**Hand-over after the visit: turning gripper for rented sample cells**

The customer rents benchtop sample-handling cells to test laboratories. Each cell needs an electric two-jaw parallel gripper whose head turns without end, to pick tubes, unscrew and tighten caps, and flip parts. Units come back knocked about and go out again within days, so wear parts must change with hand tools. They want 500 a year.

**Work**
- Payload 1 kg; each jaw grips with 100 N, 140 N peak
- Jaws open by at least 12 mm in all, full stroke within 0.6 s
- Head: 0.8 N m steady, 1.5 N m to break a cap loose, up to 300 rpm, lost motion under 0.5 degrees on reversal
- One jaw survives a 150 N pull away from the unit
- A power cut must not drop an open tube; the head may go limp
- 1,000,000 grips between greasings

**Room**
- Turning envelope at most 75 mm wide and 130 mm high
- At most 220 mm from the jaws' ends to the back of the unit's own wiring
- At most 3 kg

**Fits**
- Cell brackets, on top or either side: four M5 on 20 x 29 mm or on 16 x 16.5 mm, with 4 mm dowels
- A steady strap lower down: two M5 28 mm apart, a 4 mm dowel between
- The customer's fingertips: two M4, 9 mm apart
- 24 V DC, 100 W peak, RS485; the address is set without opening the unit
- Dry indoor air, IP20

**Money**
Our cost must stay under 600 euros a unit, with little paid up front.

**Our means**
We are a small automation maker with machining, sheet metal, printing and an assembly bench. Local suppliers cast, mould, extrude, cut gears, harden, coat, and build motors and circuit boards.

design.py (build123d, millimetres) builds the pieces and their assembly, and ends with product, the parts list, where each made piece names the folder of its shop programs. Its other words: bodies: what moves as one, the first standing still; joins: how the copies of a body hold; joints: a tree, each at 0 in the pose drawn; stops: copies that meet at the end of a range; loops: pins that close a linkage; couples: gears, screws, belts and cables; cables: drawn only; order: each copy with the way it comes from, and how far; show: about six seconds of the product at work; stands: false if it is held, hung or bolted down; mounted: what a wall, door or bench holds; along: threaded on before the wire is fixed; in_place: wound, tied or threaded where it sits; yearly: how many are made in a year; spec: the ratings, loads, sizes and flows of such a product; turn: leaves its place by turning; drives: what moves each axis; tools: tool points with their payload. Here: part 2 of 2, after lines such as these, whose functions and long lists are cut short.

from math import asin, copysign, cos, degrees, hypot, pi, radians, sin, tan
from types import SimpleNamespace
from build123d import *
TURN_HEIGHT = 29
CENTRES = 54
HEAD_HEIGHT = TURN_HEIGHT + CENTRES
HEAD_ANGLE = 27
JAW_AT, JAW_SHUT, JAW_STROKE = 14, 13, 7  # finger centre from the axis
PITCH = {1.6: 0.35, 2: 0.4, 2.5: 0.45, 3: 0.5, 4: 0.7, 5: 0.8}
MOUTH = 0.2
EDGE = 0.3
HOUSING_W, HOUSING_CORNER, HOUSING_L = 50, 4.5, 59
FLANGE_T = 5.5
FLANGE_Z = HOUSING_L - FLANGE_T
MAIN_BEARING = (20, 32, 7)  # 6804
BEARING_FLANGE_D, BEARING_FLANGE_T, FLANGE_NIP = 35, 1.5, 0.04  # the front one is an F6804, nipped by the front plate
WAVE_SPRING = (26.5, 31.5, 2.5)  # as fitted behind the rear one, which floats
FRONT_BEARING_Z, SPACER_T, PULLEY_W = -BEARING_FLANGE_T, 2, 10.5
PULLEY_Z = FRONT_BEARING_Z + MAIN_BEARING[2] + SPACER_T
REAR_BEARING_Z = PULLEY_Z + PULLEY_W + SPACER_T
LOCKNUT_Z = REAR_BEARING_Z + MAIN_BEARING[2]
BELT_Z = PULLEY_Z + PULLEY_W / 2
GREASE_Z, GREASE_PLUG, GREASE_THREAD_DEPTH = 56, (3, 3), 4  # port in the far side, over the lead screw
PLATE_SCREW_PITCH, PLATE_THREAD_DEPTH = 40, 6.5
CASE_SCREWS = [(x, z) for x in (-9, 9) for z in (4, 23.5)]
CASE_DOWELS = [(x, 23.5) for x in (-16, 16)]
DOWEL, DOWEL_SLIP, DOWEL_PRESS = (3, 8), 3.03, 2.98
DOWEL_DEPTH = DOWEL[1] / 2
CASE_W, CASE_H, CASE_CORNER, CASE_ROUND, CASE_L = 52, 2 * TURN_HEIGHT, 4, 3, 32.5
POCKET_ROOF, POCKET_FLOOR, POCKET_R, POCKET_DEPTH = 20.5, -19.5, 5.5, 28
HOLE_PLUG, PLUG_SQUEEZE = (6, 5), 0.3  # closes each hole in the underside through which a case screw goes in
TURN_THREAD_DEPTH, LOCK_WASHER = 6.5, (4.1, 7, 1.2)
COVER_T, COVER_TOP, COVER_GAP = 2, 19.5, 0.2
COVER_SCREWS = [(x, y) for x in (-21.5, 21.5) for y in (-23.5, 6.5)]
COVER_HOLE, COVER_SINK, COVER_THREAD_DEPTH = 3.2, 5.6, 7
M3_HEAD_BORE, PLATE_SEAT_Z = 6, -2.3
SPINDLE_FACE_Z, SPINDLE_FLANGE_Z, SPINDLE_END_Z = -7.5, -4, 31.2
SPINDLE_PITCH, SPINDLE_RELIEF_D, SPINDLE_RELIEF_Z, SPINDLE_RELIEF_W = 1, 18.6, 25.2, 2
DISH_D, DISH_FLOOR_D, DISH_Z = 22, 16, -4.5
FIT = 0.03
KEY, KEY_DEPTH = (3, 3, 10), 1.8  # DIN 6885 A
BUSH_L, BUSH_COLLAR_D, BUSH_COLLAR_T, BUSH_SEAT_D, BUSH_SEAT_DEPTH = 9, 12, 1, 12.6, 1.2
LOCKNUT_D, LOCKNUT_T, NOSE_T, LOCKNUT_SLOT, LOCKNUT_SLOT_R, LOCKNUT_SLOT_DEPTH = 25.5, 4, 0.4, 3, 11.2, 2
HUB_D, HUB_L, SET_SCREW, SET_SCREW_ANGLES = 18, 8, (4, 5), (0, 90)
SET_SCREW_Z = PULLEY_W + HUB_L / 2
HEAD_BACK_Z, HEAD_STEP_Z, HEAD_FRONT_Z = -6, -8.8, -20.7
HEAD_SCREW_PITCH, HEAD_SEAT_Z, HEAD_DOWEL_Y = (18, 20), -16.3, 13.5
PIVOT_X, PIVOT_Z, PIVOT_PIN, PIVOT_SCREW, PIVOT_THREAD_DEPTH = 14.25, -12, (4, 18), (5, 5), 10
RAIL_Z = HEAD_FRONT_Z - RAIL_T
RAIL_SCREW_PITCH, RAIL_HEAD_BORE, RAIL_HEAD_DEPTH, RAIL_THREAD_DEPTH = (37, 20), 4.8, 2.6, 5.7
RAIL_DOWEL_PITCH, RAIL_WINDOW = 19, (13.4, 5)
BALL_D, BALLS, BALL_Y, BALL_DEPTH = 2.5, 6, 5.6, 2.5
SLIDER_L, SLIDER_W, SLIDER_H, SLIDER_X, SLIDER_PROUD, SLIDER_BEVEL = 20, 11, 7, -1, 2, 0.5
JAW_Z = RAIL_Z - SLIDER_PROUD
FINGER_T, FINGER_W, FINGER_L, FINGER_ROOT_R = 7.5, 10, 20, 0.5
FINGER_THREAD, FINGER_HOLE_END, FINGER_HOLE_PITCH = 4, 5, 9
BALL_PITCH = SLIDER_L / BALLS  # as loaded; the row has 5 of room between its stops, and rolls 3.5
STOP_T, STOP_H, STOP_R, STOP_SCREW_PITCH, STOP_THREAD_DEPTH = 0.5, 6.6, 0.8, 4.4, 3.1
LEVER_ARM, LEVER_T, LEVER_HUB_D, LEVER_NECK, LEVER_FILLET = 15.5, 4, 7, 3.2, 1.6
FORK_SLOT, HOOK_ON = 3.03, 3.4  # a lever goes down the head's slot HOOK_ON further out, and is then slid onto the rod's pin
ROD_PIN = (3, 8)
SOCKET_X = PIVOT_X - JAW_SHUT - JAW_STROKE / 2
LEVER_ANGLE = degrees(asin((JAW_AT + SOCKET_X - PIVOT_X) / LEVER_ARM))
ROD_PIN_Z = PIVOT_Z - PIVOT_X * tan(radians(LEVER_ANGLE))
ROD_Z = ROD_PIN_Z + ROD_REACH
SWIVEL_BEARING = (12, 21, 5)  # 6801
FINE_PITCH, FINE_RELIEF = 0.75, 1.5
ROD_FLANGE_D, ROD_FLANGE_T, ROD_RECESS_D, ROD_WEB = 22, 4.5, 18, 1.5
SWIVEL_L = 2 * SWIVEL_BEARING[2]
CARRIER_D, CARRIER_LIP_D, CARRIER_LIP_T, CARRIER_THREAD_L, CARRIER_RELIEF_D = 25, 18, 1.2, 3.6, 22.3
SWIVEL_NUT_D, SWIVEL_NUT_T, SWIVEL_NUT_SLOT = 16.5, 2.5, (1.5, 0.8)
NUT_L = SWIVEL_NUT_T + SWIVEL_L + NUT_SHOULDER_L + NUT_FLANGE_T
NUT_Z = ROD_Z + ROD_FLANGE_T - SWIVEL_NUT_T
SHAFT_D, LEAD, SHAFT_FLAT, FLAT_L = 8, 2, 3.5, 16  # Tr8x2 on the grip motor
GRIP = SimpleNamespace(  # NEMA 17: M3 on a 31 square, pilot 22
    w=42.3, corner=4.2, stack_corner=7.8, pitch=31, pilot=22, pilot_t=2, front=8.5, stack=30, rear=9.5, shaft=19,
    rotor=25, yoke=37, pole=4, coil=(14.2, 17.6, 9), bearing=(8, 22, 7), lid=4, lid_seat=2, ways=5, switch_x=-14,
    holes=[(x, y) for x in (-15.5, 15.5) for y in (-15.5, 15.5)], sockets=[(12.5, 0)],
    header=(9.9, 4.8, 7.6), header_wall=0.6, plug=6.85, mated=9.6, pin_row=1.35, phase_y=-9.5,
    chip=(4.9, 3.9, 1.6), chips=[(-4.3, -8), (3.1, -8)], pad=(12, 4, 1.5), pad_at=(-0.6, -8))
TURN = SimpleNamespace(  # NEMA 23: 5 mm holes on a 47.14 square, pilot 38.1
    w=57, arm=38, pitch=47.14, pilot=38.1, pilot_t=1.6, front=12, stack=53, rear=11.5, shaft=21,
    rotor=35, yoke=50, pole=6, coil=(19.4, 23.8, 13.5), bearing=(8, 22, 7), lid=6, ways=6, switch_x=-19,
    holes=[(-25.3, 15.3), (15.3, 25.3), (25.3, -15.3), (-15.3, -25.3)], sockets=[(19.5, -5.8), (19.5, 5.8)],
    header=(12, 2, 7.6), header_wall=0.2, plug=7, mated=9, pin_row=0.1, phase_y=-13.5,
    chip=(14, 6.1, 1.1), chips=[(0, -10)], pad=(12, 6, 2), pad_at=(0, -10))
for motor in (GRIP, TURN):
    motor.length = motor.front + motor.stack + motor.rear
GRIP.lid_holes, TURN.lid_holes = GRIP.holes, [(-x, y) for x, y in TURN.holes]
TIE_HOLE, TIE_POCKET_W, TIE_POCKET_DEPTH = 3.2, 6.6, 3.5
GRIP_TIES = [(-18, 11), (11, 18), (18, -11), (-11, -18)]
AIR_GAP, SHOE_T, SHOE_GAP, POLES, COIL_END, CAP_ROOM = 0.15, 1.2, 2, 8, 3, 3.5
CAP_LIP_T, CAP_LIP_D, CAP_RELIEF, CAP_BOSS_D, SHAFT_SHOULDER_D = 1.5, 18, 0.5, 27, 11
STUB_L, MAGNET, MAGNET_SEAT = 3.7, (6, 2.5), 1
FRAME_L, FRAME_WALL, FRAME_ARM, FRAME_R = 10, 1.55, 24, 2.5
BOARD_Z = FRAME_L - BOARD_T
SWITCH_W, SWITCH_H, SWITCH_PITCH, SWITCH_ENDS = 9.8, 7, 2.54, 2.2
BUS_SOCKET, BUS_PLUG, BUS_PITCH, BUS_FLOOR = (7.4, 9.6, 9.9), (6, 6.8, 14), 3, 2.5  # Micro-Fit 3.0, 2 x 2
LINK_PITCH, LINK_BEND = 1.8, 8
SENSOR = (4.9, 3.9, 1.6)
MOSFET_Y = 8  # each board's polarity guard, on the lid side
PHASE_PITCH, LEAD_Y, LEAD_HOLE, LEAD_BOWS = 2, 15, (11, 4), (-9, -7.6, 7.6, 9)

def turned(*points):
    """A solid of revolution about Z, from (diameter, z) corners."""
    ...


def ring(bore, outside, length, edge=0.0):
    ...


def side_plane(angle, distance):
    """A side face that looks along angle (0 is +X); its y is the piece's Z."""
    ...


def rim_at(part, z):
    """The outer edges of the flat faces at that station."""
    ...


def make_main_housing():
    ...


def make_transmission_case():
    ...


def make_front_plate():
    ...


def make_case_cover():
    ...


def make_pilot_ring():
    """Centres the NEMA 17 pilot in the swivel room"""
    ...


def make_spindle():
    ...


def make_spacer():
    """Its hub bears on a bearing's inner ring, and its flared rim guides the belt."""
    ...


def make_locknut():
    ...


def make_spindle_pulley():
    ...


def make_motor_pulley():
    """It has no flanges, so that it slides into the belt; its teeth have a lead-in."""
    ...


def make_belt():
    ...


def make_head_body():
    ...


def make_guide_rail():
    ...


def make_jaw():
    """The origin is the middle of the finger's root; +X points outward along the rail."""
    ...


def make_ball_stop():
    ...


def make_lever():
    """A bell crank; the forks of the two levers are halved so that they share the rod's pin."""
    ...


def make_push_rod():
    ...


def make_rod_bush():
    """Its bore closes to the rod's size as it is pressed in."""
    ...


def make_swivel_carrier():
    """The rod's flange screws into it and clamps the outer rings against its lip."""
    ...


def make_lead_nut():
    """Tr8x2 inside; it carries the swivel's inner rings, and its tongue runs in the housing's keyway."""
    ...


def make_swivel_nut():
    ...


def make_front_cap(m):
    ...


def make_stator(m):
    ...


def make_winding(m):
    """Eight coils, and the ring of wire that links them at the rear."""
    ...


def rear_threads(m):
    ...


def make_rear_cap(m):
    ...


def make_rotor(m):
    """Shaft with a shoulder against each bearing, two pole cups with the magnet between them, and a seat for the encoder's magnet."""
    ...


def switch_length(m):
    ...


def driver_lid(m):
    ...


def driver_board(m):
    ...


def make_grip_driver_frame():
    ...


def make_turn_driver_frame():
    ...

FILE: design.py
def make_grip_driver_lid():
    return driver_lid(GRIP)


def make_turn_driver_lid():
    return driver_lid(TURN)


def make_grip_board():
    return driver_board(GRIP)


def make_turn_board():
    return driver_board(TURN)


def block(size):
    with BuildPart() as part:
        Box(*size, align=(Align.CENTER, Align.CENTER, Align.MIN))
    return part.part


def make_address_switch(m):
    with BuildPart() as part:
        add(block((SWITCH_W, switch_length(m), SWITCH_H)))
        with Locations((0, 0, SWITCH_H - 1)), GridLocations(0, SWITCH_PITCH, 1, m.ways):
            add(block((4, 1.6, 1)), mode=Mode.SUBTRACT)
            with Locations((1, 0)):
                add(block((1.4, 1.2, 1)))
    return part.part


def make_bus_socket():
    with BuildPart() as part:
        add(block(BUS_SOCKET))
        with Locations((0, 0, BUS_FLOOR)):
            add(block((BUS_PLUG[0] + 0.1, BUS_PLUG[1] + 0.1, BUS_SOCKET[2])), mode=Mode.SUBTRACT)
        with BuildSketch(Plane.XZ):  # the latch's ramp
            with Locations((BUS_SOCKET[0] / 2, BUS_SOCKET[2])):
                Polygon((0, -0.5), (0, -2.5), (0.8, -2.5), align=None)
        extrude(amount=0.7, both=True)
    return part.part


def make_bus_plug():
    wall, rim = BUS_SOCKET[0] / 2, BUS_SOCKET[2] - BUS_FLOOR
    with BuildPart() as part:
        add(block(BUS_PLUG))
        with BuildSketch(Plane.XZ):  # latch, which also keys the plug
            with Locations((wall, rim)):
                Polygon((-1, 3), (0.9, 3), (0.9, -2.55), (0.3, -2.55), (1.1, -4), (1.7, -4), (1.7, 6), (0.9, 6), (0.9, 4), (-1, 4), align=None)
        extrude(amount=1.5, both=True)
    return part.part


def make_phase_socket(m):
    width, height, length = m.header
    with BuildPart() as part:
        add(block(m.header))
        with Locations((0, 0, m.mated - m.plug)):
            add(block((width - 1.2, height - 2 * m.header_wall, length)), mode=Mode.SUBTRACT)
            with Locations((0, height / 2)):
                add(block((width / 2, height / 2, length)), mode=Mode.SUBTRACT)
    return part.part


def make_phase_plug(m):
    width, height, _ = m.header
    with BuildPart() as part:
        add(block((width - 1.2 + FIT, height - 2 * m.header_wall, m.plug)))  # friction lock
        with Locations((0, height / 4)):  # key
            add(block((width / 2 - 0.2, height / 2, m.plug)))
    return part.part


# ---------------------------------------------------------------- standard parts

CAP_HEAD = {2.5: (4.5, 2), 3: (5.5, 2.5), 4: (7, 3)}  # head diameter, key
PAN_HEAD = {1.6: (3.2, 1.3), 3: (5.6, 2.4)}  # head diameter, height


def shank(d, length):
    return (0, -length), (0.77 * d, -length), (d, 0.12 * d - length)


def with_socket(blank, top, key, depth):
    with BuildPart() as part:
        add(blank)
        with BuildSketch(Plane.XY.offset(top)):
            RegularPolygon(key / 2, 6, major_radius=False)
        extrude(amount=-depth, mode=Mode.SUBTRACT)
    return part.part


def with_cross(blank, top, d):
    with BuildPart() as part:
        add(blank)
        with BuildSketch(Plane.XZ, Plane.YZ):
            Polygon((-d / 2, top), (-d / 6, top - d / 2), (d / 6, top - d / 2), (d / 2, top), align=None)
        extrude(amount=d / 9, both=True, mode=Mode.SUBTRACT)
    return part.part


def cap_screw(d, length):
    head, key = CAP_HEAD[d]
    return with_socket(turned(*shank(d, length), (d, 0), (head, 0), (head, 0.9 * d), (0.9 * head, d), (0, d)), d, key, 0.55 * d)


def button_screw(length):
    """M3"""
    with BuildPart() as part:
        with BuildSketch(Plane.XZ):
            with BuildLine():
                side = Polyline((1.2, 1.65), (0, 1.65), *[(d / 2, z) for d, z in shank(3, length)], (1.5, 0), (2.85, 0), (2.85, 0.3))
                RadiusArc(side @ 0, side @ 1, 3)
            make_face()
        revolve(axis=Axis.Z)
    return with_socket(part.part, 1.65, 2, 1.1)


def pan_screw(d, length):
    head, height = PAN_HEAD[d]
    with BuildPart() as part:
        add(turned(*shank(d, length), (d, 0), (head, 0), (head, height), (0, height)))
        fillet(rim_at(part, height), 0.6 * height)
    return with_cross(part.part, height, d)


def sunk_screw(length):
    """ISO 7046 M3"""
    return with_cross(turned(*shank(3, length), (3, (3 - COVER_SINK) / 2), (COVER_SINK, 0), (0, 0)), 0, 3)


def set_screw(d, length):
    return with_socket(turned(*shank(d, length), (d, 0), (0, 0)), 0, d / 2, 0.39 * length)


def dowel(d, length):
    return ring(0, d, length, d / 10)


def bearing_rings(bore, outside, width):
    """Inner ring, and outer ring with its balls and shields."""
    parting = bore + 0.32 * (outside - bore)
    inner = turned((bore + 2 * EDGE, 0), (parting, 0), (parting, width), (bore + 2 * EDGE, width), (bore, width - EDGE), (bore, EDGE))
    shield, land = parting + 0.1, outside - 0.25 * (outside - bore)
    outer = turned((shield, EDGE), (land, EDGE), (land, 0), (outside - 2 * MOUTH, 0), (outside, MOUTH), (outside, width - MOUTH),
                   (outside - 2 * MOUTH, width), (land, width), (land, width - EDGE), (shield, width - EDGE))
    return inner, outer


def flanged_outer_ring():
    seat = MAIN_BEARING[1]
    with BuildPart() as part:
        add(bearing_rings(*MAIN_BEARING)[1])
        add(ring(seat - 1, BEARING_FLANGE_D, BEARING_FLANGE_T))
    return part.part


def make_hole_plug():
    """Its rim seats flush in the hole's chamfer."""
    d, length = HOLE_PLUG[0] + PLUG_SQUEEZE, HOLE_PLUG[1]
    return turned((0, 0), (HOLE_PLUG[0] + 2 * EDGE, 0), (d, PLUG_SQUEEZE / 2 - EDGE), (d, 1 - length), (d - 2 * EDGE, -length), (d - 2, -length), (d - 2, -1), (0, -1))


def make_key():
    with BuildPart() as part:
        with BuildSketch():
            SlotOverall(KEY[2], KEY[0], rotation=90)
        extrude(amount=KEY[1])
    return part.part


# ---------------------------------------------------------------- places

MAIN = Pos(0, 0, HEAD_HEIGHT) * Plane.YZ.location
LOWER = Pos(0, 0, TURN_HEIGHT) * Plane.YZ.location
HEAD = MAIN * Rot(0, 0, HEAD_ANGLE)
SIDES = [HEAD, HEAD * Rot(0, 0, 180)]
JAWS = [side * Pos(JAW_AT, 0, JAW_Z) for side in SIDES]
JAW_ENDS = [jaw * side_plane(angle, SLIDER_L / 2 + way * SLIDER_X).location * Pos(0, SLIDER_H / 2) for jaw in JAWS for angle, way in ((180, -1), (0, 1))]
FLIP = Rot(180, 0, 0)
MOTOR_PULLEY = LOWER * Pos(0, 0, PULLEY_Z)
SET_SCREWS = [MOTOR_PULLEY * side_plane(angle, SHAFT_FLAT + SET_SCREW[1]).location * Pos(0, SET_SCREW_Z) for angle in SET_SCREW_ANGLES]
GRIP.at, TURN.at = MAIN * Pos(0, 0, HOUSING_L), LOWER * Pos(0, 0, CASE_L)
for motor in (GRIP, TURN):
    motor.driver = motor.at * Pos(0, 0, motor.length)
    motor.under, motor.over = motor.driver * Pos(0, 0, BOARD_Z), motor.driver * Pos(0, 0, FRAME_L)
    motor.phases = motor.under * Pos(0, motor.phase_y, -motor.header[1] / 2) * Rot(-90, 0, 0)
    motor.bearing_z = (CAP_LIP_T, motor.length - CAP_LIP_T - motor.bearing[2])
MOTORS = (GRIP, TURN)
LINK_PLUGS = [m.over * Pos(*m.sockets[-1], BUS_FLOOR) for m in MOTORS]


def square(x_pitch, y_pitch):
    return [(x * x_pitch / 2, y * y_pitch / 2) for x in (-1, 1) for y in (-1, 1)]


def point(place, x=0.0, y=0.0, z=0.0):
    return [round(v, 4) for v in (place * Pos(x, y, z)).position]


def way(place, x=0.0, y=0.0, z=0.0):
    return [round(v, 6) for v in (place * Pos(x, y, z)).position - place.position]


def copies(name, last, first=1):
    return [f"{name}-{k}" for k in range(first, last + 1)]


if __name__ == "__main__":
    main_inner, main_outer = bearing_rings(*MAIN_BEARING)
    swivel_inner, swivel_outer = bearing_rings(*SWIVEL_BEARING)
    spacer, bush, plug, lever, jaw, stop = make_spacer(), make_rod_bush(), make_hole_plug(), make_lever(), make_jaw(), make_ball_stop()
    ball, pin, pivot, magnet = Sphere(BALL_D / 2), dowel(*DOWEL), dowel(*PIVOT_PIN), ring(0, *MAGNET, 0.15)
    case_screw, plate_screw, head_screw, rail_screw, turn_screw = (cap_screw(*size) for size in ((3, 14), (3, 8), (3, 12), (2.5, 12), (4, 12)))
    stop_screw, grip_lid_screw, turn_lid_screw = (pan_screw(*size) for size in ((1.6, 3), (3, 20), (3, 22)))
    grip_tie, turn_tie, washer = cap_screw(2.5, 40), pan_screw(3, 65), ring(*LOCK_WASHER)
    grip_screw, board_screw, cover_screw = button_screw(10), button_screw(6), sunk_screw(8)
    pivot_screw, pulley_screw = set_screw(*PIVOT_SCREW), set_screw(*SET_SCREW)
    grip_bearing, turn_bearing = ring(*GRIP.bearing, EDGE), ring(*TURN.bearing, EDGE)
    sensor, chip, bus_socket, bus_plug = block(SENSOR), block(GRIP.chip), make_bus_socket(), make_bus_plug()
    underside = MAIN * side_plane(270, HOUSING_W / 2).location

    assembly = Compound(children=[
        MAIN * make_main_housing(),  # Main housing-1
        LOWER * make_transmission_case(),  # Transmission case-1
        MAIN * make_front_plate(),  # Front plate-1
        LOWER * Pos(0, 0, -COVER_T) * make_case_cover(),  # Case cover-1
        *[underside * Pos(x, z, CASE_H / 2 - POCKET_ROOF) * case_screw for x, z in CASE_SCREWS],  # Case screw
        *[underside * Pos(x, z, -DOWEL_DEPTH) * pin for x, z in CASE_DOWELS],  # Case dowel
        *[underside * Pos(x, z, CASE_H) * plug for x, z in CASE_SCREWS],  # Hole plug
        MAIN * side_plane(0, GRIP.w / 2).location * Pos(0, GREASE_Z) * set_screw(*GREASE_PLUG),  # Grease plug-1
        *[MAIN * Pos(x, y, PLATE_SEAT_Z) * FLIP * plate_screw for x, y in square(PLATE_SCREW_PITCH, PLATE_SCREW_PITCH)],  # Plate screw
        *[LOWER * Pos(x, y, -COVER_T) * FLIP * cover_screw for x, y in COVER_SCREWS],  # Cover screw
        GRIP.at * Pos(0, 0, -GRIP.pilot_t) * make_pilot_ring(),  # Pilot ring-1

        HEAD * make_spindle(),  # Spindle-1
        MAIN * Pos(0, 0, FRONT_BEARING_Z) * flanged_outer_ring(),  # Flanged bearing outer-1
        HEAD * Pos(0, 0, FRONT_BEARING_Z) * main_inner,  # Flanged bearing inner-1
        MAIN * Pos(0, 0, REAR_BEARING_Z) * main_outer,  # Main bearing outer-1
        HEAD * Pos(0, 0, REAR_BEARING_Z) * main_inner,  # Main bearing inner-1
        MAIN * Pos(0, 0, LOCKNUT_Z) * ring(*WAVE_SPRING),  # Wave spring-1
        HEAD * Pos(0, 0, PULLEY_Z - SPACER_T) * spacer,  # Spacer-1
        HEAD * Pos(0, 0, REAR_BEARING_Z) * FLIP * spacer,  # Spacer-2
        HEAD * side_plane(0, MAIN_BEARING[0] / 2 - KEY_DEPTH).location * Pos(0, BELT_Z) * make_key(),  # Key-1
        HEAD * Pos(0, 0, PULLEY_Z) * make_spindle_pulley(),  # Spindle pulley-1
        HEAD * Pos(0, 0, LOCKNUT_Z) * make_locknut(),  # Locknut-1
        MAIN * Pos(0, -CENTRES / 2, BELT_Z) * make_belt(),  # Belt-1
        MOTOR_PULLEY * make_motor_pulley(),  # Motor pulley-1
        *[place * pulley_screw for place in SET_SCREWS],  # Pulley set screw

        HEAD * make_head_body(),  # Head body-1
        HEAD * Pos(0, HEAD_DOWEL_Y, SPINDLE_FLANGE_Z - DOWEL[1]) * pin,  # Head dowel-1
        *[HEAD * Pos(x, y, HEAD_SEAT_Z) * FLIP * head_screw for x, y in square(*HEAD_SCREW_PITCH)],  # Head screw
        *[side * Pos(PIVOT_X, PIVOT_PIN[1] / 2, PIVOT_Z) * Rot(90, 0, 0) * pivot for side in SIDES],  # Pivot pin
        *[side * side_plane(90, PIVOT_PIN[1] / 2 + PIVOT_SCREW[1]).location * Pos(x, PIVOT_Z) * pivot_screw for side in SIDES for x in (-PIVOT_X, PIVOT_X)],  # Pivot set screw
        *[side * Pos(PIVOT_X, 0, PIVOT_Z) * Rot(90, 0, 0) * Rot(0, 0, LEVER_ANGLE) * lever for side in SIDES],  # Lever
        HEAD * Pos(0, 0, RAIL_Z) * make_guide_rail(),  # Guide rail-1
        *[side * Pos(0, RAIL_DOWEL_PITCH / 2, HEAD_FRONT_Z - DOWEL_DEPTH) * pin for side in SIDES],  # Rail dowel
        *[HEAD * Pos(x, y, RAIL_Z + RAIL_HEAD_DEPTH) * FLIP * rail_screw for x, y in square(*RAIL_SCREW_PITCH)],  # Rail screw
        *[place * jaw for place in JAWS],  # Jaw
        *[place * Pos(SLIDER_X + (k - (BALLS - 1) / 2) * BALL_PITCH, y, SLIDER_PROUD + BALL_DEPTH) * ball for place in JAWS for y in (-BALL_Y, BALL_Y) for k in range(BALLS)],  # Ball
        *[place * stop for place in JAW_ENDS],  # Ball stop
        *[place * Pos(x * STOP_SCREW_PITCH / 2, 0, STOP_T) * stop_screw for place in JAW_ENDS for x in (-1, 1)],  # Stop screw

        HEAD * Pos(0, 0, DISH_Z + BUSH_SEAT_DEPTH - BUSH_COLLAR_T) * bush,  # Rod bush-1
        HEAD * Pos(0, 0, SPINDLE_END_Z - BUSH_SEAT_DEPTH + BUSH_COLLAR_T) * FLIP * bush,  # Rod bush-2
        HEAD * Pos(0, 0, ROD_Z) * make_push_rod(),  # Push rod-1
        HEAD * Pos(0, ROD_PIN[1] / 2, ROD_PIN_Z) * Rot(90, 0, 0) * pin,  # Rod pin-1
        HEAD * Pos(0, 0, ROD_Z) * make_swivel_carrier(),  # Swivel carrier-1
        *[HEAD * Pos(0, 0, ROD_Z + ROD_FLANGE_T + z) * swivel_outer for z in (0, SWIVEL_BEARING[2])],  # Swivel bearing outer
        *[MAIN * Pos(0, 0, ROD_Z + ROD_FLANGE_T + z) * swivel_inner for z in (0, SWIVEL_BEARING[2])],  # Swivel bearing inner
        MAIN * Pos(0, 0, NUT_Z) * make_lead_nut(),  # Lead nut-1
        MAIN * Pos(0, 0, NUT_Z + SWIVEL_NUT_T) * FLIP * make_swivel_nut(),  # Swivel nut-1

        GRIP.at * make_front_cap(GRIP),  # Grip motor front cap-1
        GRIP.at * Pos(0, 0, GRIP.front) * make_stator(GRIP),  # Grip motor stator-1
        GRIP.at * Pos(0, 0, GRIP.front) * make_winding(GRIP),  # Grip motor winding-1
        GRIP.driver * Pos(0, 0, -GRIP.rear) * make_rear_cap(GRIP),  # Grip motor rear cap-1
        *[GRIP.at * Pos(0, 0, z) * grip_bearing for z in GRIP.bearing_z],  # Grip motor bearing
        *[GRIP.driver * Pos(x, y, -TIE_POCKET_DEPTH) * grip_tie for x, y in GRIP_TIES],  # Grip motor tie screw
        GRIP.at * make_rotor(GRIP),  # Grip motor rotor-1
        *[MAIN * Pos(x, y, FLANGE_Z) * FLIP * grip_screw for x, y in GRIP.holes],  # Grip motor screw
        TURN.at * make_front_cap(TURN),  # Turn motor front cap-1
        TURN.at * Pos(0, 0, TURN.front) * make_stator(TURN),  # Turn motor stator-1
        TURN.at * Pos(0, 0, TURN.front) * make_winding(TURN),  # Turn motor winding-1
        TURN.driver * Pos(0, 0, -TURN.rear) * make_rear_cap(TURN),  # Turn motor rear cap-1
        *[TURN.at * Pos(0, 0, z) * turn_bearing for z in TURN.bearing_z],  # Turn motor bearing
        *[TURN.at * Pos(x, y, TIE_POCKET_DEPTH) * FLIP * turn_tie for x, y in TURN.holes],  # Turn motor tie screw
        TURN.at * make_rotor(TURN),  # Turn motor rotor-1
        *[TURN.at * Pos(x, y, FLANGE_T) * washer for x, y in square(TURN.pitch, TURN.pitch)],  # Lock washer
        *[TURN.at * Pos(x, y, FLANGE_T + LOCK_WASHER[2]) * turn_screw for x, y in square(TURN.pitch, TURN.pitch)],  # Turn motor screw

        *[m.driver * Pos(0, 0, STUB_L - MAGNET_SEAT) * magnet for m in MOTORS],  # Encoder magnet
        GRIP.driver * make_grip_driver_frame(),  # Grip driver frame-1
        TURN.driver * make_turn_driver_frame(),  # Turn driver frame-1
        GRIP.under * make_grip_board(),  # Grip board-1
        TURN.under * make_turn_board(),  # Turn board-1
        *[m.under * FLIP * Rot(0, 0, 90) * sensor for m in MOTORS],  # Angle sensor
        *[m.over * Pos(0, MOSFET_Y) * chip for m in MOTORS],  # Polarity guard
        *[GRIP.over * Pos(x, y) * chip for x, y in GRIP.chips],  # Bridge chip
        TURN.over * Pos(*TURN.chips[0]) * block(TURN.chip),  # Turn bridge chip-1
        GRIP.over * Pos(*GRIP.pad_at, GRIP.chip[2]) * block(GRIP.pad),  # Thermal pad-1
        TURN.over * Pos(*TURN.pad_at, TURN.chip[2]) * block(TURN.pad),  # Turn thermal pad-1
        GRIP.over * Pos(GRIP.switch_x, 0) * make_address_switch(GRIP),  # Grip address switch-1
        TURN.over * Pos(TURN.switch_x, 0) * make_address_switch(TURN),  # Turn address switch-1
        GRIP.phases * Pos(0, 0, -GRIP.mated) * make_phase_socket(GRIP),  # Grip phase socket-1
        TURN.phases * Pos(0, 0, -TURN.mated) * make_phase_socket(TURN),  # Turn phase socket-1
        GRIP.phases * Pos(0, 0, -GRIP.plug) * make_phase_plug(GRIP),  # Grip phase plug-1
        TURN.phases * Pos(0, 0, -TURN.plug) * make_phase_plug(TURN),  # Turn phase plug-1
        *[m.over * Pos(x, y) * bus_socket for m in MOTORS for x, y in m.sockets],  # Bus socket
        *[place * bus_plug for place in LINK_PLUGS],  # Bus plug
        *[TURN.over * Pos(x, y) * board_screw for x, y in GRIP.holes],  # Board screw
        GRIP.over * make_grip_driver_lid(),  # Grip driver lid-1
        TURN.over * make_turn_driver_lid(),  # Turn driver lid-1
        *[GRIP.over * Pos(x, y, GRIP.lid_seat) * grip_lid_screw for x, y in GRIP.lid_holes],  # Grip lid screw
        *[TURN.over * Pos(x, y, TURN.lid) * turn_lid_screw for x, y in TURN.lid_holes],  # Turn lid screw
    ])

FRONT, BACK, UP, DOWN = [-1, 0, 0], [1, 0, 0], [0, 0, 1], [0, 0, -1]
OUTWARD = [way(side, 1) for side in SIDES]
ACROSS = [way(side, 0, 1) for side in SIDES]
GREY, BLACK, STEEL = "#9a98a8 anodised aluminium", "#26252b anodised aluminium", "stainless steel"
GRIP_UNIT = ("NEMA 17 hybrid stepper motor 42 x 48, 24 V 1.7 A, 0.45 N m, with Tr8x2 lead screw shaft and rear shaft; "
             "linear actuator build on two opposed 708 AC angular-contact bearings, for 500 N of thrust either way")
TURN_UNIT = ("NEMA 23 hybrid stepper motor 57 x 76, 24 V 3 A, 2 N m, with rear shaft; "
             "on 608 bearings, for a belt pull of 140 N on the shaft 20 mm from the motor's face")
FLANGED_BEARING = "flanged ball bearing F6804-2Z, 20 x 32 x 7, flange 35 x 1.5"
CHIPS = {"Grip": ["Bridge chip-1", "Bridge chip-2"], "Turn": ["Turn bridge chip-1"]}
PADS = {"Grip": "Thermal pad-1", "Turn": "Turn thermal pad-1"}
SHUT, OPEN = JAW_SHUT - JAW_AT, JAW_SHUT + JAW_STROKE - JAW_AT


def made(folder, material, finish, **more):
    return {"folder": folder, "material": material, "finish": finish, **more}


def bought(name, material, finish, grams, **more):
    return {"bought": name, "material": material, "finish": finish, "grams": grams, **more}


def thread(male, d, pitch, start, end, x=0, y=0):
    return {"male": male, "d": d, "pitch": pitch, "from": [x, y, start], "to": [x, y, end]}


def put(names, source, travel):
    return {"put": [names] if isinstance(names, str) else names, "from": source, "travel": travel}


def motor_parts(kind):
    counts = {"front cap": 1, "stator": 1, "winding": 1, "rear cap": 1, "rotor": 1, "bearing": 2, "tie screw": 4}
    return [name for part, count in counts.items() for name in copies(f"{kind} motor {part}", count)]


def board_parts(kind, k):
    """What is soldered to a board's lid side, and to its motor side."""
    sockets = ["Bus socket-1"] if k == 1 else copies("Bus socket", 3, 2)
    return [*CHIPS[kind], f"Polarity guard-{k}", f"{kind} address switch-1", *sockets], [f"Angle sensor-{k}", f"{kind} phase socket-1"]


def board_steps(kind, k):
    over, under = board_parts(kind, k)
    return [put(f"Encoder magnet-{k}", BACK, 10), put(f"{kind} driver frame-1", BACK, 20),
            {"group": f"{kind} electronics", "steps": [{"put": [f"{kind} board-1"]}, put(over, BACK, 15), put(under, FRONT, 15),
                                                       {"put": [f"{kind} phase plug-1"], "path": [[0, 0, 5.5], [-15, 0, 0]]}]},
            put(f"@{kind} electronics", BACK, 25), put(PADS[kind], BACK, 15)]


def jaw_steps(k):
    out, inward = OUTWARD[k - 1], OUTWARD[2 - k]
    return [{"group": f"jaw {k}", "steps": [{"put": [f"Jaw-{k}"]}, put(f"Ball stop-{2 * k - 1}", inward, 10), put(copies("Stop screw", 4 * k - 2, 4 * k - 3), inward, 10)]},
            put(f"@jaw {k}", out, 35), put(copies("Ball", 2 * BALLS * k, 2 * BALLS * (k - 1) + 1), out, 35),
            put(f"Ball stop-{2 * k}", out, 15), put(copies("Stop screw", 4 * k, 4 * k - 1), out, 15)]


def lever_steps(k):
    """Held by its tip, a lever is hooked on the rod's pin, and its pivot follows at once."""
    along_fork = way(SIDES[k - 1], HOOK_ON * cos(radians(LEVER_ANGLE)), 0, HOOK_ON * sin(radians(LEVER_ANGLE)))
    return [{"put": [f"Lever-{k}"], "path": [along_fork, [-25, 0, 0]]}, put(f"Pivot pin-{k}", ACROSS[0], 45)]


def jaw_body(k):
    return [f"Jaw-{k}", *copies("Ball", 2 * BALLS * k, 2 * BALLS * (k - 1) + 1), *copies("Ball stop", 2 * k, 2 * k - 1), *copies("Stop screw", 4 * k, 4 * k - 3)]


def phase_wires(m):
    """They pass either side of the shaft's guard, which makes them long enough to plug in with the board lifted out."""
    return [{"d": 1.2, "finish": f"{colour} plastic",
             "through": [["frame", point(m.driver, x, LEAD_Y, COIL_END - m.rear), BACK],
                         ["frame", point(m.driver, x, LEAD_Y), BACK],
                         ["frame", point(m.driver, (x + bow) / 2, LEAD_Y - 6, BOARD_Z / 2), way(m.driver, bow / 20, -1)],
                         ["frame", point(m.driver, bow, 0, BOARD_Z / 2), DOWN],
                         ["frame", point(m.phases, x), DOWN]]}
            for k, (colour, bow) in enumerate(zip(("black", "green", "red", "blue"), LEAD_BOWS)) for x in [(k - 1.5) * PHASE_PITCH]]


def link_wires():
    """Ground, bus A, 24 V and bus B, each between like pins; they lie side by side between the plugs."""
    return [{"d": 1.6, "finish": f"{colour} plastic",
             "through": [["frame", point(LINK_PLUGS[1], x, y, BUS_PLUG[2]), BACK],
                         ["frame", point(LINK_PLUGS[1], (k - 1.5) * LINK_PITCH, LINK_BEND, BUS_PLUG[2] + LINK_BEND), UP],
                         ["frame", point(LINK_PLUGS[0], (k - 1.5) * LINK_PITCH, -LINK_BEND, BUS_PLUG[2] + LINK_BEND), UP],
                         ["frame", point(LINK_PLUGS[0], x, y, BUS_PLUG[2]), FRONT]]}
            for k, ((x, y), colour) in enumerate(zip(square(BUS_PITCH, BUS_PITCH), ("black", "yellow", "red", "white")))]


product = {
    "name": "Rotary electric parallel gripper",
    "yearly": 500,
    "pieces": {
        "Main housing": made("main_housing", "aluminium 6061-T6", GREY),
        "Transmission case": made("transmission_case", "aluminium 6061-T6", GREY),
        "Front plate": made("front_plate", "aluminium 6061-T6", GREY),
        "Case cover": made("case_cover", "aluminium 6061-T6", GREY),
        "Pilot ring": made("pilot_ring", "aluminium 6061-T6", "aluminium"),
        "Spindle": made("spindle", "steel C45", "blackened steel", threads=[thread(True, MAIN_BEARING[0], SPINDLE_PITCH, SPINDLE_END_Z, SPINDLE_RELIEF_Z + SPINDLE_RELIEF_W)]),
        "Spacer": made("spacer", "free-cutting steel 11SMnPb30", "blackened steel"),
        "Locknut": made("locknut", "free-cutting steel 11SMnPb30", "blackened steel", threads=[thread(False, MAIN_BEARING[0], SPINDLE_PITCH, 0, LOCKNUT_T)]),
        "Spindle pulley": made("spindle_pulley", "aluminium 6061-T6", "aluminium"),
        "Head body": made("head_body", "aluminium 6061-T6", GREY),
        "Guide rail": made("guide_rail", "stainless steel 420", STEEL),
        "Jaw": made("jaw", "stainless steel 420", STEEL),
        "Ball stop": made("ball_stop", "stainless steel 304", STEEL),
        "Lever": made("lever", "tool steel O1", "blackened steel"),
        "Rod bush": made("rod_bush", "phosphor bronze", "bronze"),
        "Push rod": made("push_rod", "stainless steel 303", STEEL, threads=[thread(True, ROD_FLANGE_D, FINE_PITCH, 0, ROD_FLANGE_T)]),
        "Swivel carrier": made("swivel_carrier", "free-cutting steel 11SMnPb30", "blackened steel", threads=[thread(False, ROD_FLANGE_D, FINE_PITCH, 0, CARRIER_THREAD_L)]),
        "Lead nut": made("lead_nut", "phosphor bronze", "bronze", threads=[thread(False, SHAFT_D, LEAD, 0, NUT_L), thread(True, SWIVEL_BEARING[0], FINE_PITCH, 0, SWIVEL_NUT_T)]),
        "Swivel nut": made("swivel_nut", "free-cutting steel 11SMnPb30", "blackened steel", threads=[thread(False, SWIVEL_BEARING[0], FINE_PITCH, 0, SWIVEL_NUT_T)]),
        "Grip driver frame": made("grip_driver_frame", "aluminium 6061-T6", BLACK),
        "Turn driver frame": made("turn_driver_frame", "aluminium 6061-T6", BLACK),
        "Grip driver lid": made("grip_driver_lid", "aluminium 6061-T6", BLACK),
        "Turn driver lid": made("turn_driver_lid", "aluminium 6061-T6", BLACK),
        "Grip board": made("grip_board", "FR4", "green plastic"),
        "Turn board": made("turn_board", "FR4", "green plastic"),

        "Grip motor front cap": bought(GRIP_UNIT, "aluminium", "#2b2a30 paint", 26, threads=[
            thread(False, d, PITCH[d], 0, GRIP.front, x, y) for d, holes in ((3, GRIP.holes), (2.5, GRIP_TIES)) for x, y in holes]),

        "Grip motor stator": bought(GRIP_UNIT, "steel", "#232227 paint", 165),
        "Grip motor winding": bought(GRIP_UNIT, "copper", "copper", 40),
        "Grip motor rear cap": bought(GRIP_UNIT, "aluminium", "#2b2a30 paint", 27, threads=[thread(False, 3, PITCH[3], 0, GRIP.rear, x, y) for x, y in GRIP.holes]),
        "Grip motor tie screw": bought(GRIP_UNIT, "steel", "zinc steel", 1.7, threads=[thread(True, 2.5, PITCH[2.5], -20, -40)]),
        "Grip motor bearing": bought(GRIP_UNIT, "steel", "steel", 11),
        "Grip motor rotor": bought(GRIP_UNIT, "steel", "steel", 110, threads=[thread(True, SHAFT_D, LEAD, -GRIP.pilot_t, -GRIP.shaft)]),
        "Turn motor front cap": bought(TURN_UNIT, "aluminium", "#2b2a30 paint", 68),
        "Turn motor stator": bought(TURN_UNIT, "steel", "#232227 paint", 490),
        "Turn motor winding": bought(TURN_UNIT, "copper", "copper", 115),
        "Turn motor rear cap": bought(TURN_UNIT, "aluminium", "#2b2a30 paint", 58, threads=[thread(False, 3, PITCH[3], 0, TURN.rear, x, y) for x, y in rear_threads(TURN)]),
        "Turn motor bearing": bought(TURN_UNIT, "steel", "steel", 12),
        "Turn motor tie screw": bought(TURN_UNIT, "steel", "zinc steel", 4, threads=[thread(True, 3, PITCH[3], -40, -65)]),
        "Turn motor rotor": bought(TURN_UNIT, "steel", "steel", 350),

        "Flanged bearing outer": bought(FLANGED_BEARING, "steel", "steel", 14),
        "Flanged bearing inner": bought(FLANGED_BEARING, "steel", "steel", 6),
        "Wave spring": bought("crest-to-crest wave spring with shim ends, 31.5 x 26.5, free length 5, 80 N at 2.5", "spring steel", "steel", 2),
        "Main bearing outer": {"bought": "BEARING 6804"},
        "Main bearing inner": {"bought": "BEARING 6804"},
        "Swivel bearing outer": {"bought": "BEARING 6801"},
        "Swivel bearing inner": {"bought": "BEARING 6801"},
        "Belt": bought("timing belt 198-3GT-9, glass cord", "rubber", "black rubber", 5),
        "Motor pulley": bought("timing pulley 3GT, 30 teeth, for a 9 belt, no flanges, hub 18, bore 8, two M4", "aluminium", "aluminium", 17, threads=[
            {"male": False, "d": SET_SCREW[0], "pitch": PITCH[SET_SCREW[0]],
             "from": point(place, z=SHAFT_D / 2), "to": point(place, z=HUB_D / 2)} for angle in SET_SCREW_ANGLES for place in [side_plane(angle, 0).location * Pos(0, SET_SCREW_Z)]]),
        "Hole plug": bought("push-in rubber blanking plug for a 6 hole, 5 long", "rubber NBR", "black rubber", 0.1),
        "Grease plug": {"bought": "ISO4026 M3x3"},
        "Key": bought("parallel key DIN 6885 A 3x3x10", "steel", "steel", 0.7),
        "Lock washer": bought("spring lock washer DIN 7980 M4", "stainless steel", STEEL, 0.2),
        "Ball": {"bought": "BALL 2.5"},  # grade 10, gauged in steps of 0.002; each jaw gets the size that preloads it
        "Case dowel": {"bought": "ISO2338 3x8"},
        "Head dowel": {"bought": "ISO2338 3x8"},
        "Rail dowel": {"bought": "ISO2338 3x8"},
        "Rod pin": bought("hardened dowel pin ISO 8734 A 3x8", "steel", "steel", 0.4),
        "Pivot pin": bought("hardened dowel pin ISO 8734 A 4x18", "steel", "steel", 1.8),
        "Case screw": {"bought": "ISO4762 M3x14"},
        "Plate screw": {"bought": "ISO4762 M3x8", "finish": STEEL},
        "Head screw": {"bought": "ISO4762 M3x12"},
        "Rail screw": {"bought": "ISO4762 M2.5x12", "finish": STEEL},
        "Turn motor screw": {"bought": "ISO4762 M4x12", "finish": STEEL},
        "Grip motor screw": {"bought": "ISO7380 M3x10", "finish": "blackened steel"},
        "Board screw": {"bought": "ISO7380 M3x6"},
        "Cover screw": bought("countersunk cross-recess screw ISO 7046 M3x8", "stainless steel", STEEL, 0.5, threads=[thread(True, 3, PITCH[3], -1.3, -8)]),
        "Stop screw": {"bought": "ISO7045 M1.6x3", "finish": STEEL},
        "Grip lid screw": {"bought": "ISO7045 M3x20", "finish": "blackened steel"},
        "Turn lid screw": {"bought": "ISO7045 M3x22", "finish": STEEL},
        "Pivot set screw": {"bought": "ISO4026 M5x5", "finish": "blackened steel"},
        "Pulley set screw": {"bought": "ISO4026 M4x5"},

        "Encoder magnet": {"bought": "MAGNET 6x2.5"},  # to be ordered magnetised across its diameter
        "Angle sensor": bought("magnetic encoder chip MT6816, 14 bit, 3.3 V", "plastic", "black plastic", 0.1),
        "Polarity guard": bought("MOSFET 60 V 8 A, SO-8, against reversed polarity", "plastic", "black plastic", 0.1),
        "Bridge chip": bought("H-bridge chip DRV8870, 45 V 3.6 A", "plastic", "black plastic", 0.1),
        "Thermal pad": bought("self-adhesive silicone thermal pad 12 x 4 x 1.5", "silicone", "grey rubber", 0.2),
        "Turn bridge chip": bought("stepper driver chip DRV8462DDV, 65 V 10 A, eight MOSFETs of 50 milliohm, heat slug on top", "plastic", "black plastic", 0.3),
        "Turn thermal pad": bought("self-adhesive silicone thermal pad 12 x 6 x 2, 6 W/m K", "silicone", "grey rubber", 0.4),
        "Grip address switch": bought("DIP switch 5-way, 24 V 25 mA", "plastic", "#1596e6 plastic", 0.9),
        "Turn address switch": bought("DIP switch 6-way, 24 V 25 mA", "plastic", "#1596e6 plastic", 1),
        "Grip phase socket": bought("JST PH side-entry header S4B-PH-K, 2 A", "plastic", "white plastic", 0.2),
        "Grip phase plug": bought("JST PH plug PHR-4, 2 A", "plastic", "white plastic", 0.2),
        "Turn phase socket": bought("Pico-Lock 2.0 side-entry header 205338-0004, 5.5 A", "plastic", "white plastic", 0.4),
        "Turn phase plug": bought("Pico-Lock 2.0 plug 205341-0204, 5.5 A", "plastic", "white plastic", 0.4),
        "Bus socket": bought("Micro-Fit 3.0 header 43045-0412, 4 poles, 8.5 A", "plastic", "black plastic", 0.8),
        "Bus plug": bought("Micro-Fit 3.0 latching plug 43025-0400, 4 poles, 8.5 A", "PA6", "black plastic", 0.8),
    },
    "bodies": {
        "frame": ["Main housing-1"],
        "head": ["Spindle-1", "Flanged bearing inner-1", "Main bearing inner-1", *copies("Spacer", 2), "Key-1", "Spindle pulley-1", "Locknut-1", *copies("Rod bush", 2),
                 "Head body-1", "Head dowel-1", *copies("Head screw", 4), *copies("Pivot pin", 2), *copies("Pivot set screw", 4),
                 "Guide rail-1", *copies("Rail dowel", 2), *copies("Rail screw", 4)],
        "turn rotor": ["Turn motor rotor-1", "Motor pulley-1", *copies("Pulley set screw", 2), "Encoder magnet-2"],
        "grip rotor": ["Grip motor rotor-1", "Encoder magnet-1"],
        "nut": ["Lead nut-1", "Swivel nut-1", *copies("Swivel bearing inner", 2)],
        "rod": ["Push rod-1", "Rod pin-1", "Swivel carrier-1", *copies("Swivel bearing outer", 2)],
        "far lever": ["Lever-1"],
        "near lever": ["Lever-2"],
        "far jaw": jaw_body(1),
        "near jaw": jaw_body(2),
    },
    # Locknut, swivel nut, rod flange, set screws and all screws on the head also take medium threadlocker
    # Lubrication: lithium grease NLGI 2 with MoS2 on the lead screw and tongue, lever forks, tips and pivots, and packed between the
    # rod's bushes; plain lithium grease NLGI 2 in the ball grooves. Each million grips the guide and levers are greased through the
    # rail's windows, and the lead screw, with the jaws open, through the port behind the grease plug.
    "joins": [
        *[[name, "Transmission case-1", "press"] for name in [*copies("Case dowel", 2), *copies("Hole plug", 4)]],
        *[[name, "Head body-1", "press"] for name in copies("Rail dowel", 2)],
        *[[name, "Spindle-1", "press"] for name in ["Head dowel-1", *copies("Rod bush", 2)]],
        ["Rod pin-1", "Push rod-1", "press"],
        *[join for k, kind in ((1, "Grip"), (2, "Turn")) for join in (
            [f"Encoder magnet-{k}", f"{kind} motor rotor-1", "glue"],
            *[[PADS[kind], name, "glue"] for name in CHIPS[kind]],
            [f"{kind} phase plug-1", f"{kind} phase socket-1", "press"],  # a friction lock that pulls apart by hand
            [f"Bus plug-{k}", f"Bus socket-{2 * k - 1}", "snap"],
            *[[name, f"{kind} board-1", "solder"] for names in board_parts(kind, k) for name in names])],
    ],
    "joints": [
        {"name": "turn", "type": "hinge", "on": "frame", "moves": "head", "at": point(MAIN, z=BELT_Z), "axis": BACK},
        {"name": "grip", "type": "slide", "on": "head", "moves": "far jaw", "at": point(JAWS[0], z=SLIDER_PROUD + BALL_DEPTH), "axis": OUTWARD[0], "range": [SHUT, OPEN]},
        {"name": "near jaw", "type": "slide", "on": "head", "moves": "near jaw", "at": point(JAWS[1], z=SLIDER_PROUD + BALL_DEPTH), "axis": OUTWARD[1]},
        {"name": "far lever", "type": "hinge", "on": "head", "moves": "far lever", "at": point(SIDES[0], PIVOT_X, 0, PIVOT_Z), "axis": ACROSS[1]},
        {"name": "near lever", "type": "hinge", "on": "head", "moves": "near lever", "at": point(SIDES[1], PIVOT_X, 0, PIVOT_Z), "axis": ACROSS[0]},
        {"name": "rod", "type": "slide", "on": "head", "moves": "rod", "at": point(MAIN, z=BELT_Z), "axis": BACK},
        {"name": "nut", "type": "slide", "on": "frame", "moves": "nut", "at": point(MAIN, z=NUT_Z + NUT_L / 2), "axis": BACK},
        {"name": "grip motor", "type": "hinge", "on": "frame", "moves": "grip rotor", "at": point(GRIP.at, z=GRIP.length / 2), "axis": BACK},
        {"name": "turn motor", "type": "hinge", "on": "frame", "moves": "turn rotor", "at": point(TURN.at, z=TURN.length / 2), "axis": BACK},
    ],
    "loops": [
        *[{"type": "slot", "between": [f"{name} jaw", f"{name} lever"], "axis": ACROSS[0], "along": BACK,
           "at": point(side, JAW_AT + SOCKET_X, 0, PIVOT_Z - LEVER_ARM * cos(radians(LEVER_ANGLE)))} for name, side in zip(("far", "near"), SIDES)],
        *[{"type": "slot", "between": [f"{name} lever", "rod"], "at": point(MAIN, z=ROD_PIN_Z), "axis": ACROSS[0],
           "along": way(side, cos(radians(LEVER_ANGLE)), 0, sin(radians(LEVER_ANGLE)))} for name, side in zip(("far", "near"), SIDES)],
        {"between": ["rod", "nut"], "at": point(MAIN, z=ROD_Z + ROD_FLANGE_T + SWIVEL_L / 2), "axis": BACK},
    ],
    "couples": [
        {"follows": "turn motor", "drive": "turn", "between": ["Motor pulley-1", "Spindle pulley-1"], "belt": "Belt-1"},
        {"follows": "grip motor", "drive": "nut", "ratio": -360 / LEAD, "between": ["Grip motor rotor-1", "Lead nut-1"]},
    ],
    "stops": [
        {"joint": "grip", "at": OPEN, "between": ["Push rod-1", "Spindle-1"]},
        {"joint": "grip", "at": SHUT, "between": ["Lead nut-1", "Grip motor front cap-1"]},
    ],
    "drives": [
        # 0.47 N m an ampere through the 1:1 belt: rated at 1.75 A, peak at 3.3 A (2.3 A rms a phase) and under 200 rpm.
        # The belt pulls 56 N rated and 105 N peak, and is set to 70 N a span by sliding the motor
        {"joint": "turn", "by": ["Turn motor stator-1", "Turn motor rotor-1"], "rated": 0.8, "peak": 1.5, "speed": 1800, "brake": False},
        # Both jaws together: 0.22 N m on the 2 mm lead at 35% gives 240 N on the rod, and 2 x 100 N behind the levers.
        # The current limit is calibrated to the peak, 336 N on the rod; the motor's angular-contact bearings carry that thrust
        {"joint": "grip", "by": ["Grip motor stator-1", "Grip motor rotor-1"], "rated": 200, "peak": 280, "speed": 14, "brake": False},
    ],
    # The two jaws carry the payload; the point between them is fixed to the rail
    "tools": [{"on": "Guide rail-1", "at": point(MAIN, z=JAW_Z - FINGER_L / 2), "payload_kg": 1}],
    # 24 V, 6 A: from the host's fuse and safety relay, which the stop button opens, with RS485 to Bus socket-2 on the turn board.
    #   The turn board's two sockets are joined directly. On each board a MOSFET behind the sockets bars reversed polarity.
    #   Behind the turn board's MOSFET a 26 V suppressor takes surges and braking, and clamps under the 45 V of the weakest part.
    # 24 V, 2 A and RS485: from Bus socket-3 by the four link wires, pin to pin, to Bus socket-1 on the grip board.
    #   All three sockets have one pin-out: ground, A, 24 V, B. On each board A and B pass an SM712 TVS array before the transceiver.
    # 3.3 V, 0.1 A: a 60 V step-down regulator on each board, for its controller, transceiver and angle sensor.
    # Turn motor, 3.3 A peak: Turn bridge chip-1, by four phase wires. Stalled and hot it loses 3.3 x 3.3 x 0.17 + 0.6 = 2.5 W,
    #   which its slug gives to the lid through the pad at 10 K/W: 25 K over the lid.
    # Grip motor, 1.7 A peak: Bridge chip-1 and -2, likewise; the screw locks itself, so the current is dropped once the part is held.
    # Encoders: each angle sensor is soldered to its board, facing the shaft's magnet; the grip homes on its open stop.
    # There is no brake and no fan.
    "cables": [*phase_wires(GRIP), *phase_wires(TURN), *link_wires()],
    "order": [
        {"put": ["Transmission case-1"]},
        put(copies("Case dowel", 2), UP, 10),
        put("Main housing-1", UP, 10),
        put(copies("Case screw", 4), DOWN, 65),
        put(copies("Hole plug", 4), DOWN, 10),
        put("Grease plug-1", way(MAIN, 1), 10),
        put("Pilot ring-1", BACK, 10),
        put(motor_parts("Grip"), BACK, 30),
        # Each screw is laid in its corner pocket, and driven through the access hole in front of it
        *[{"put": [f"Grip motor screw-{k + 1}"], "path": [[-10.5, 0, 0], way(MAIN, 2 * x)]} for k, (x, _) in enumerate(GRIP.holes)],
        {"put": ["Belt-1"], "in_place": "threaded"},  # the endless belt is pinched, fed up through the window and let open
        {"group": "spindle", "steps": [
            {"put": ["Spindle-1"]},
            put(["Rod bush-1", "Head dowel-1"], FRONT, 20),
            put("Rod bush-2", BACK, 15),
            put("Front plate-1", BACK, 45),
            put(["Flanged bearing outer-1", "Flanged bearing inner-1"], BACK, 40),
            put("Spacer-1", BACK, 35),
            put("Key-1", OUTWARD[0], 30),
            put("Spindle pulley-1", BACK, 35),
            put("Spacer-2", BACK, 20),
            put(["Main bearing outer-1", "Main bearing inner-1"], BACK, 20),
            put("Locknut-1", BACK, 10),
            put("Wave spring-1", BACK, 10),
            {"group": "swivel", "steps": [
                {"put": ["Swivel carrier-1"]},
                put(["Swivel bearing outer-2", "Swivel bearing inner-2"], FRONT, 20),
                put(["Swivel bearing outer-1", "Swivel bearing inner-1"], FRONT, 20),
                put("Lead nut-1", BACK, 20),
                put("Swivel nut-1", FRONT, 10),
                put("Push rod-1", FRONT, 10)]},
            put("@swivel", BACK, 55),
            put("Rod pin-1", ACROSS[1], 45)]},
        put("@spindle", FRONT, 65),
        put(copies("Plate screw", 4), FRONT, 20),
        put("Head body-1", FRONT, 30),
        put(copies("Head screw", 4), FRONT, 30),
        put(copies("Pivot set screw", 4, 3), ACROSS[1], 25),
        *lever_steps(1),
        *lever_steps(2),
        put(copies("Pivot set screw", 2), ACROSS[0], 25),
        put(copies("Rail dowel", 2), FRONT, 15),
        {"group": "guide", "steps": [{"put": ["Guide rail-1"]}, *jaw_steps(1), *jaw_steps(2)]},
        put("@guide", FRONT, 20),  # the preloaded jaws stay where they were set, and the round lever tips find their chamfered sockets
        put(copies("Rail screw", 4), FRONT, 40),
        {"group": "turning motor", "steps": [
            {"put": motor_parts("Turn")},
            put("Motor pulley-1", FRONT, 20),
            *[put(f"Pulley set screw-{k + 1}", way(place, z=1), 15) for k, place in enumerate(SET_SCREWS)]]},
        put("@turning motor", BACK, 125),
        put(copies("Lock washer", 4), BACK, 90),
        put(copies("Turn motor screw", 4), BACK, 90),
        put("Case cover-1", FRONT, 60),
        put(copies("Cover screw", 4), FRONT, 15),
        *board_steps("Grip", 1),
        put("Grip driver lid-1", BACK, 20),
        put(copies("Grip lid screw", 4), BACK, 70),
        *board_steps("Turn", 2),
        put(copies("Board screw", 4), BACK, 20),
        put("Turn driver lid-1", BACK, 20),
        put(copies("Turn lid screw", 4), BACK, 30),
        put(copies("Bus plug", 2), BACK, 15),
    ],
    "show": [
        {"move": {"grip": OPEN}, "seconds": 0.7},
        {"move": {"turn": -HEAD_ANGLE}, "seconds": 0.6},
        {"move": {"grip": SHUT}, "seconds": 0.8},
        {"move": {"turn": 540 - HEAD_ANGLE}, "seconds": 2},
        {"move": {"grip": OPEN}, "seconds": 0.8},
        {"move": {"turn": 360, "grip": 0}, "seconds": 1.1},
    ],
    "stands": False,
    "mounted": ["Main housing-1"],
    "spec": {"grams": 2400, "volts": 24, "watts": 100, "ip": 20,
             "loads": [{"on": "Jaw-1", "newtons": 150, "way": FRONT, "at": point(JAWS[0], z=-FINGER_L / 2)},
                       {"on": "Jaw-1", "newtons": 140, "way": OUTWARD[0], "at": point(JAWS[0], z=FINGER_HOLE_END - FINGER_L)},
                       {"joint": "turn", "newton_metres": 1.5}],
             "mates": [["Main housing-1", "M5"], ["Main housing-1", "NEMA 17"], ["Transmission case-1", "NEMA 23"], ["Jaw-1", "M4"]]},
}
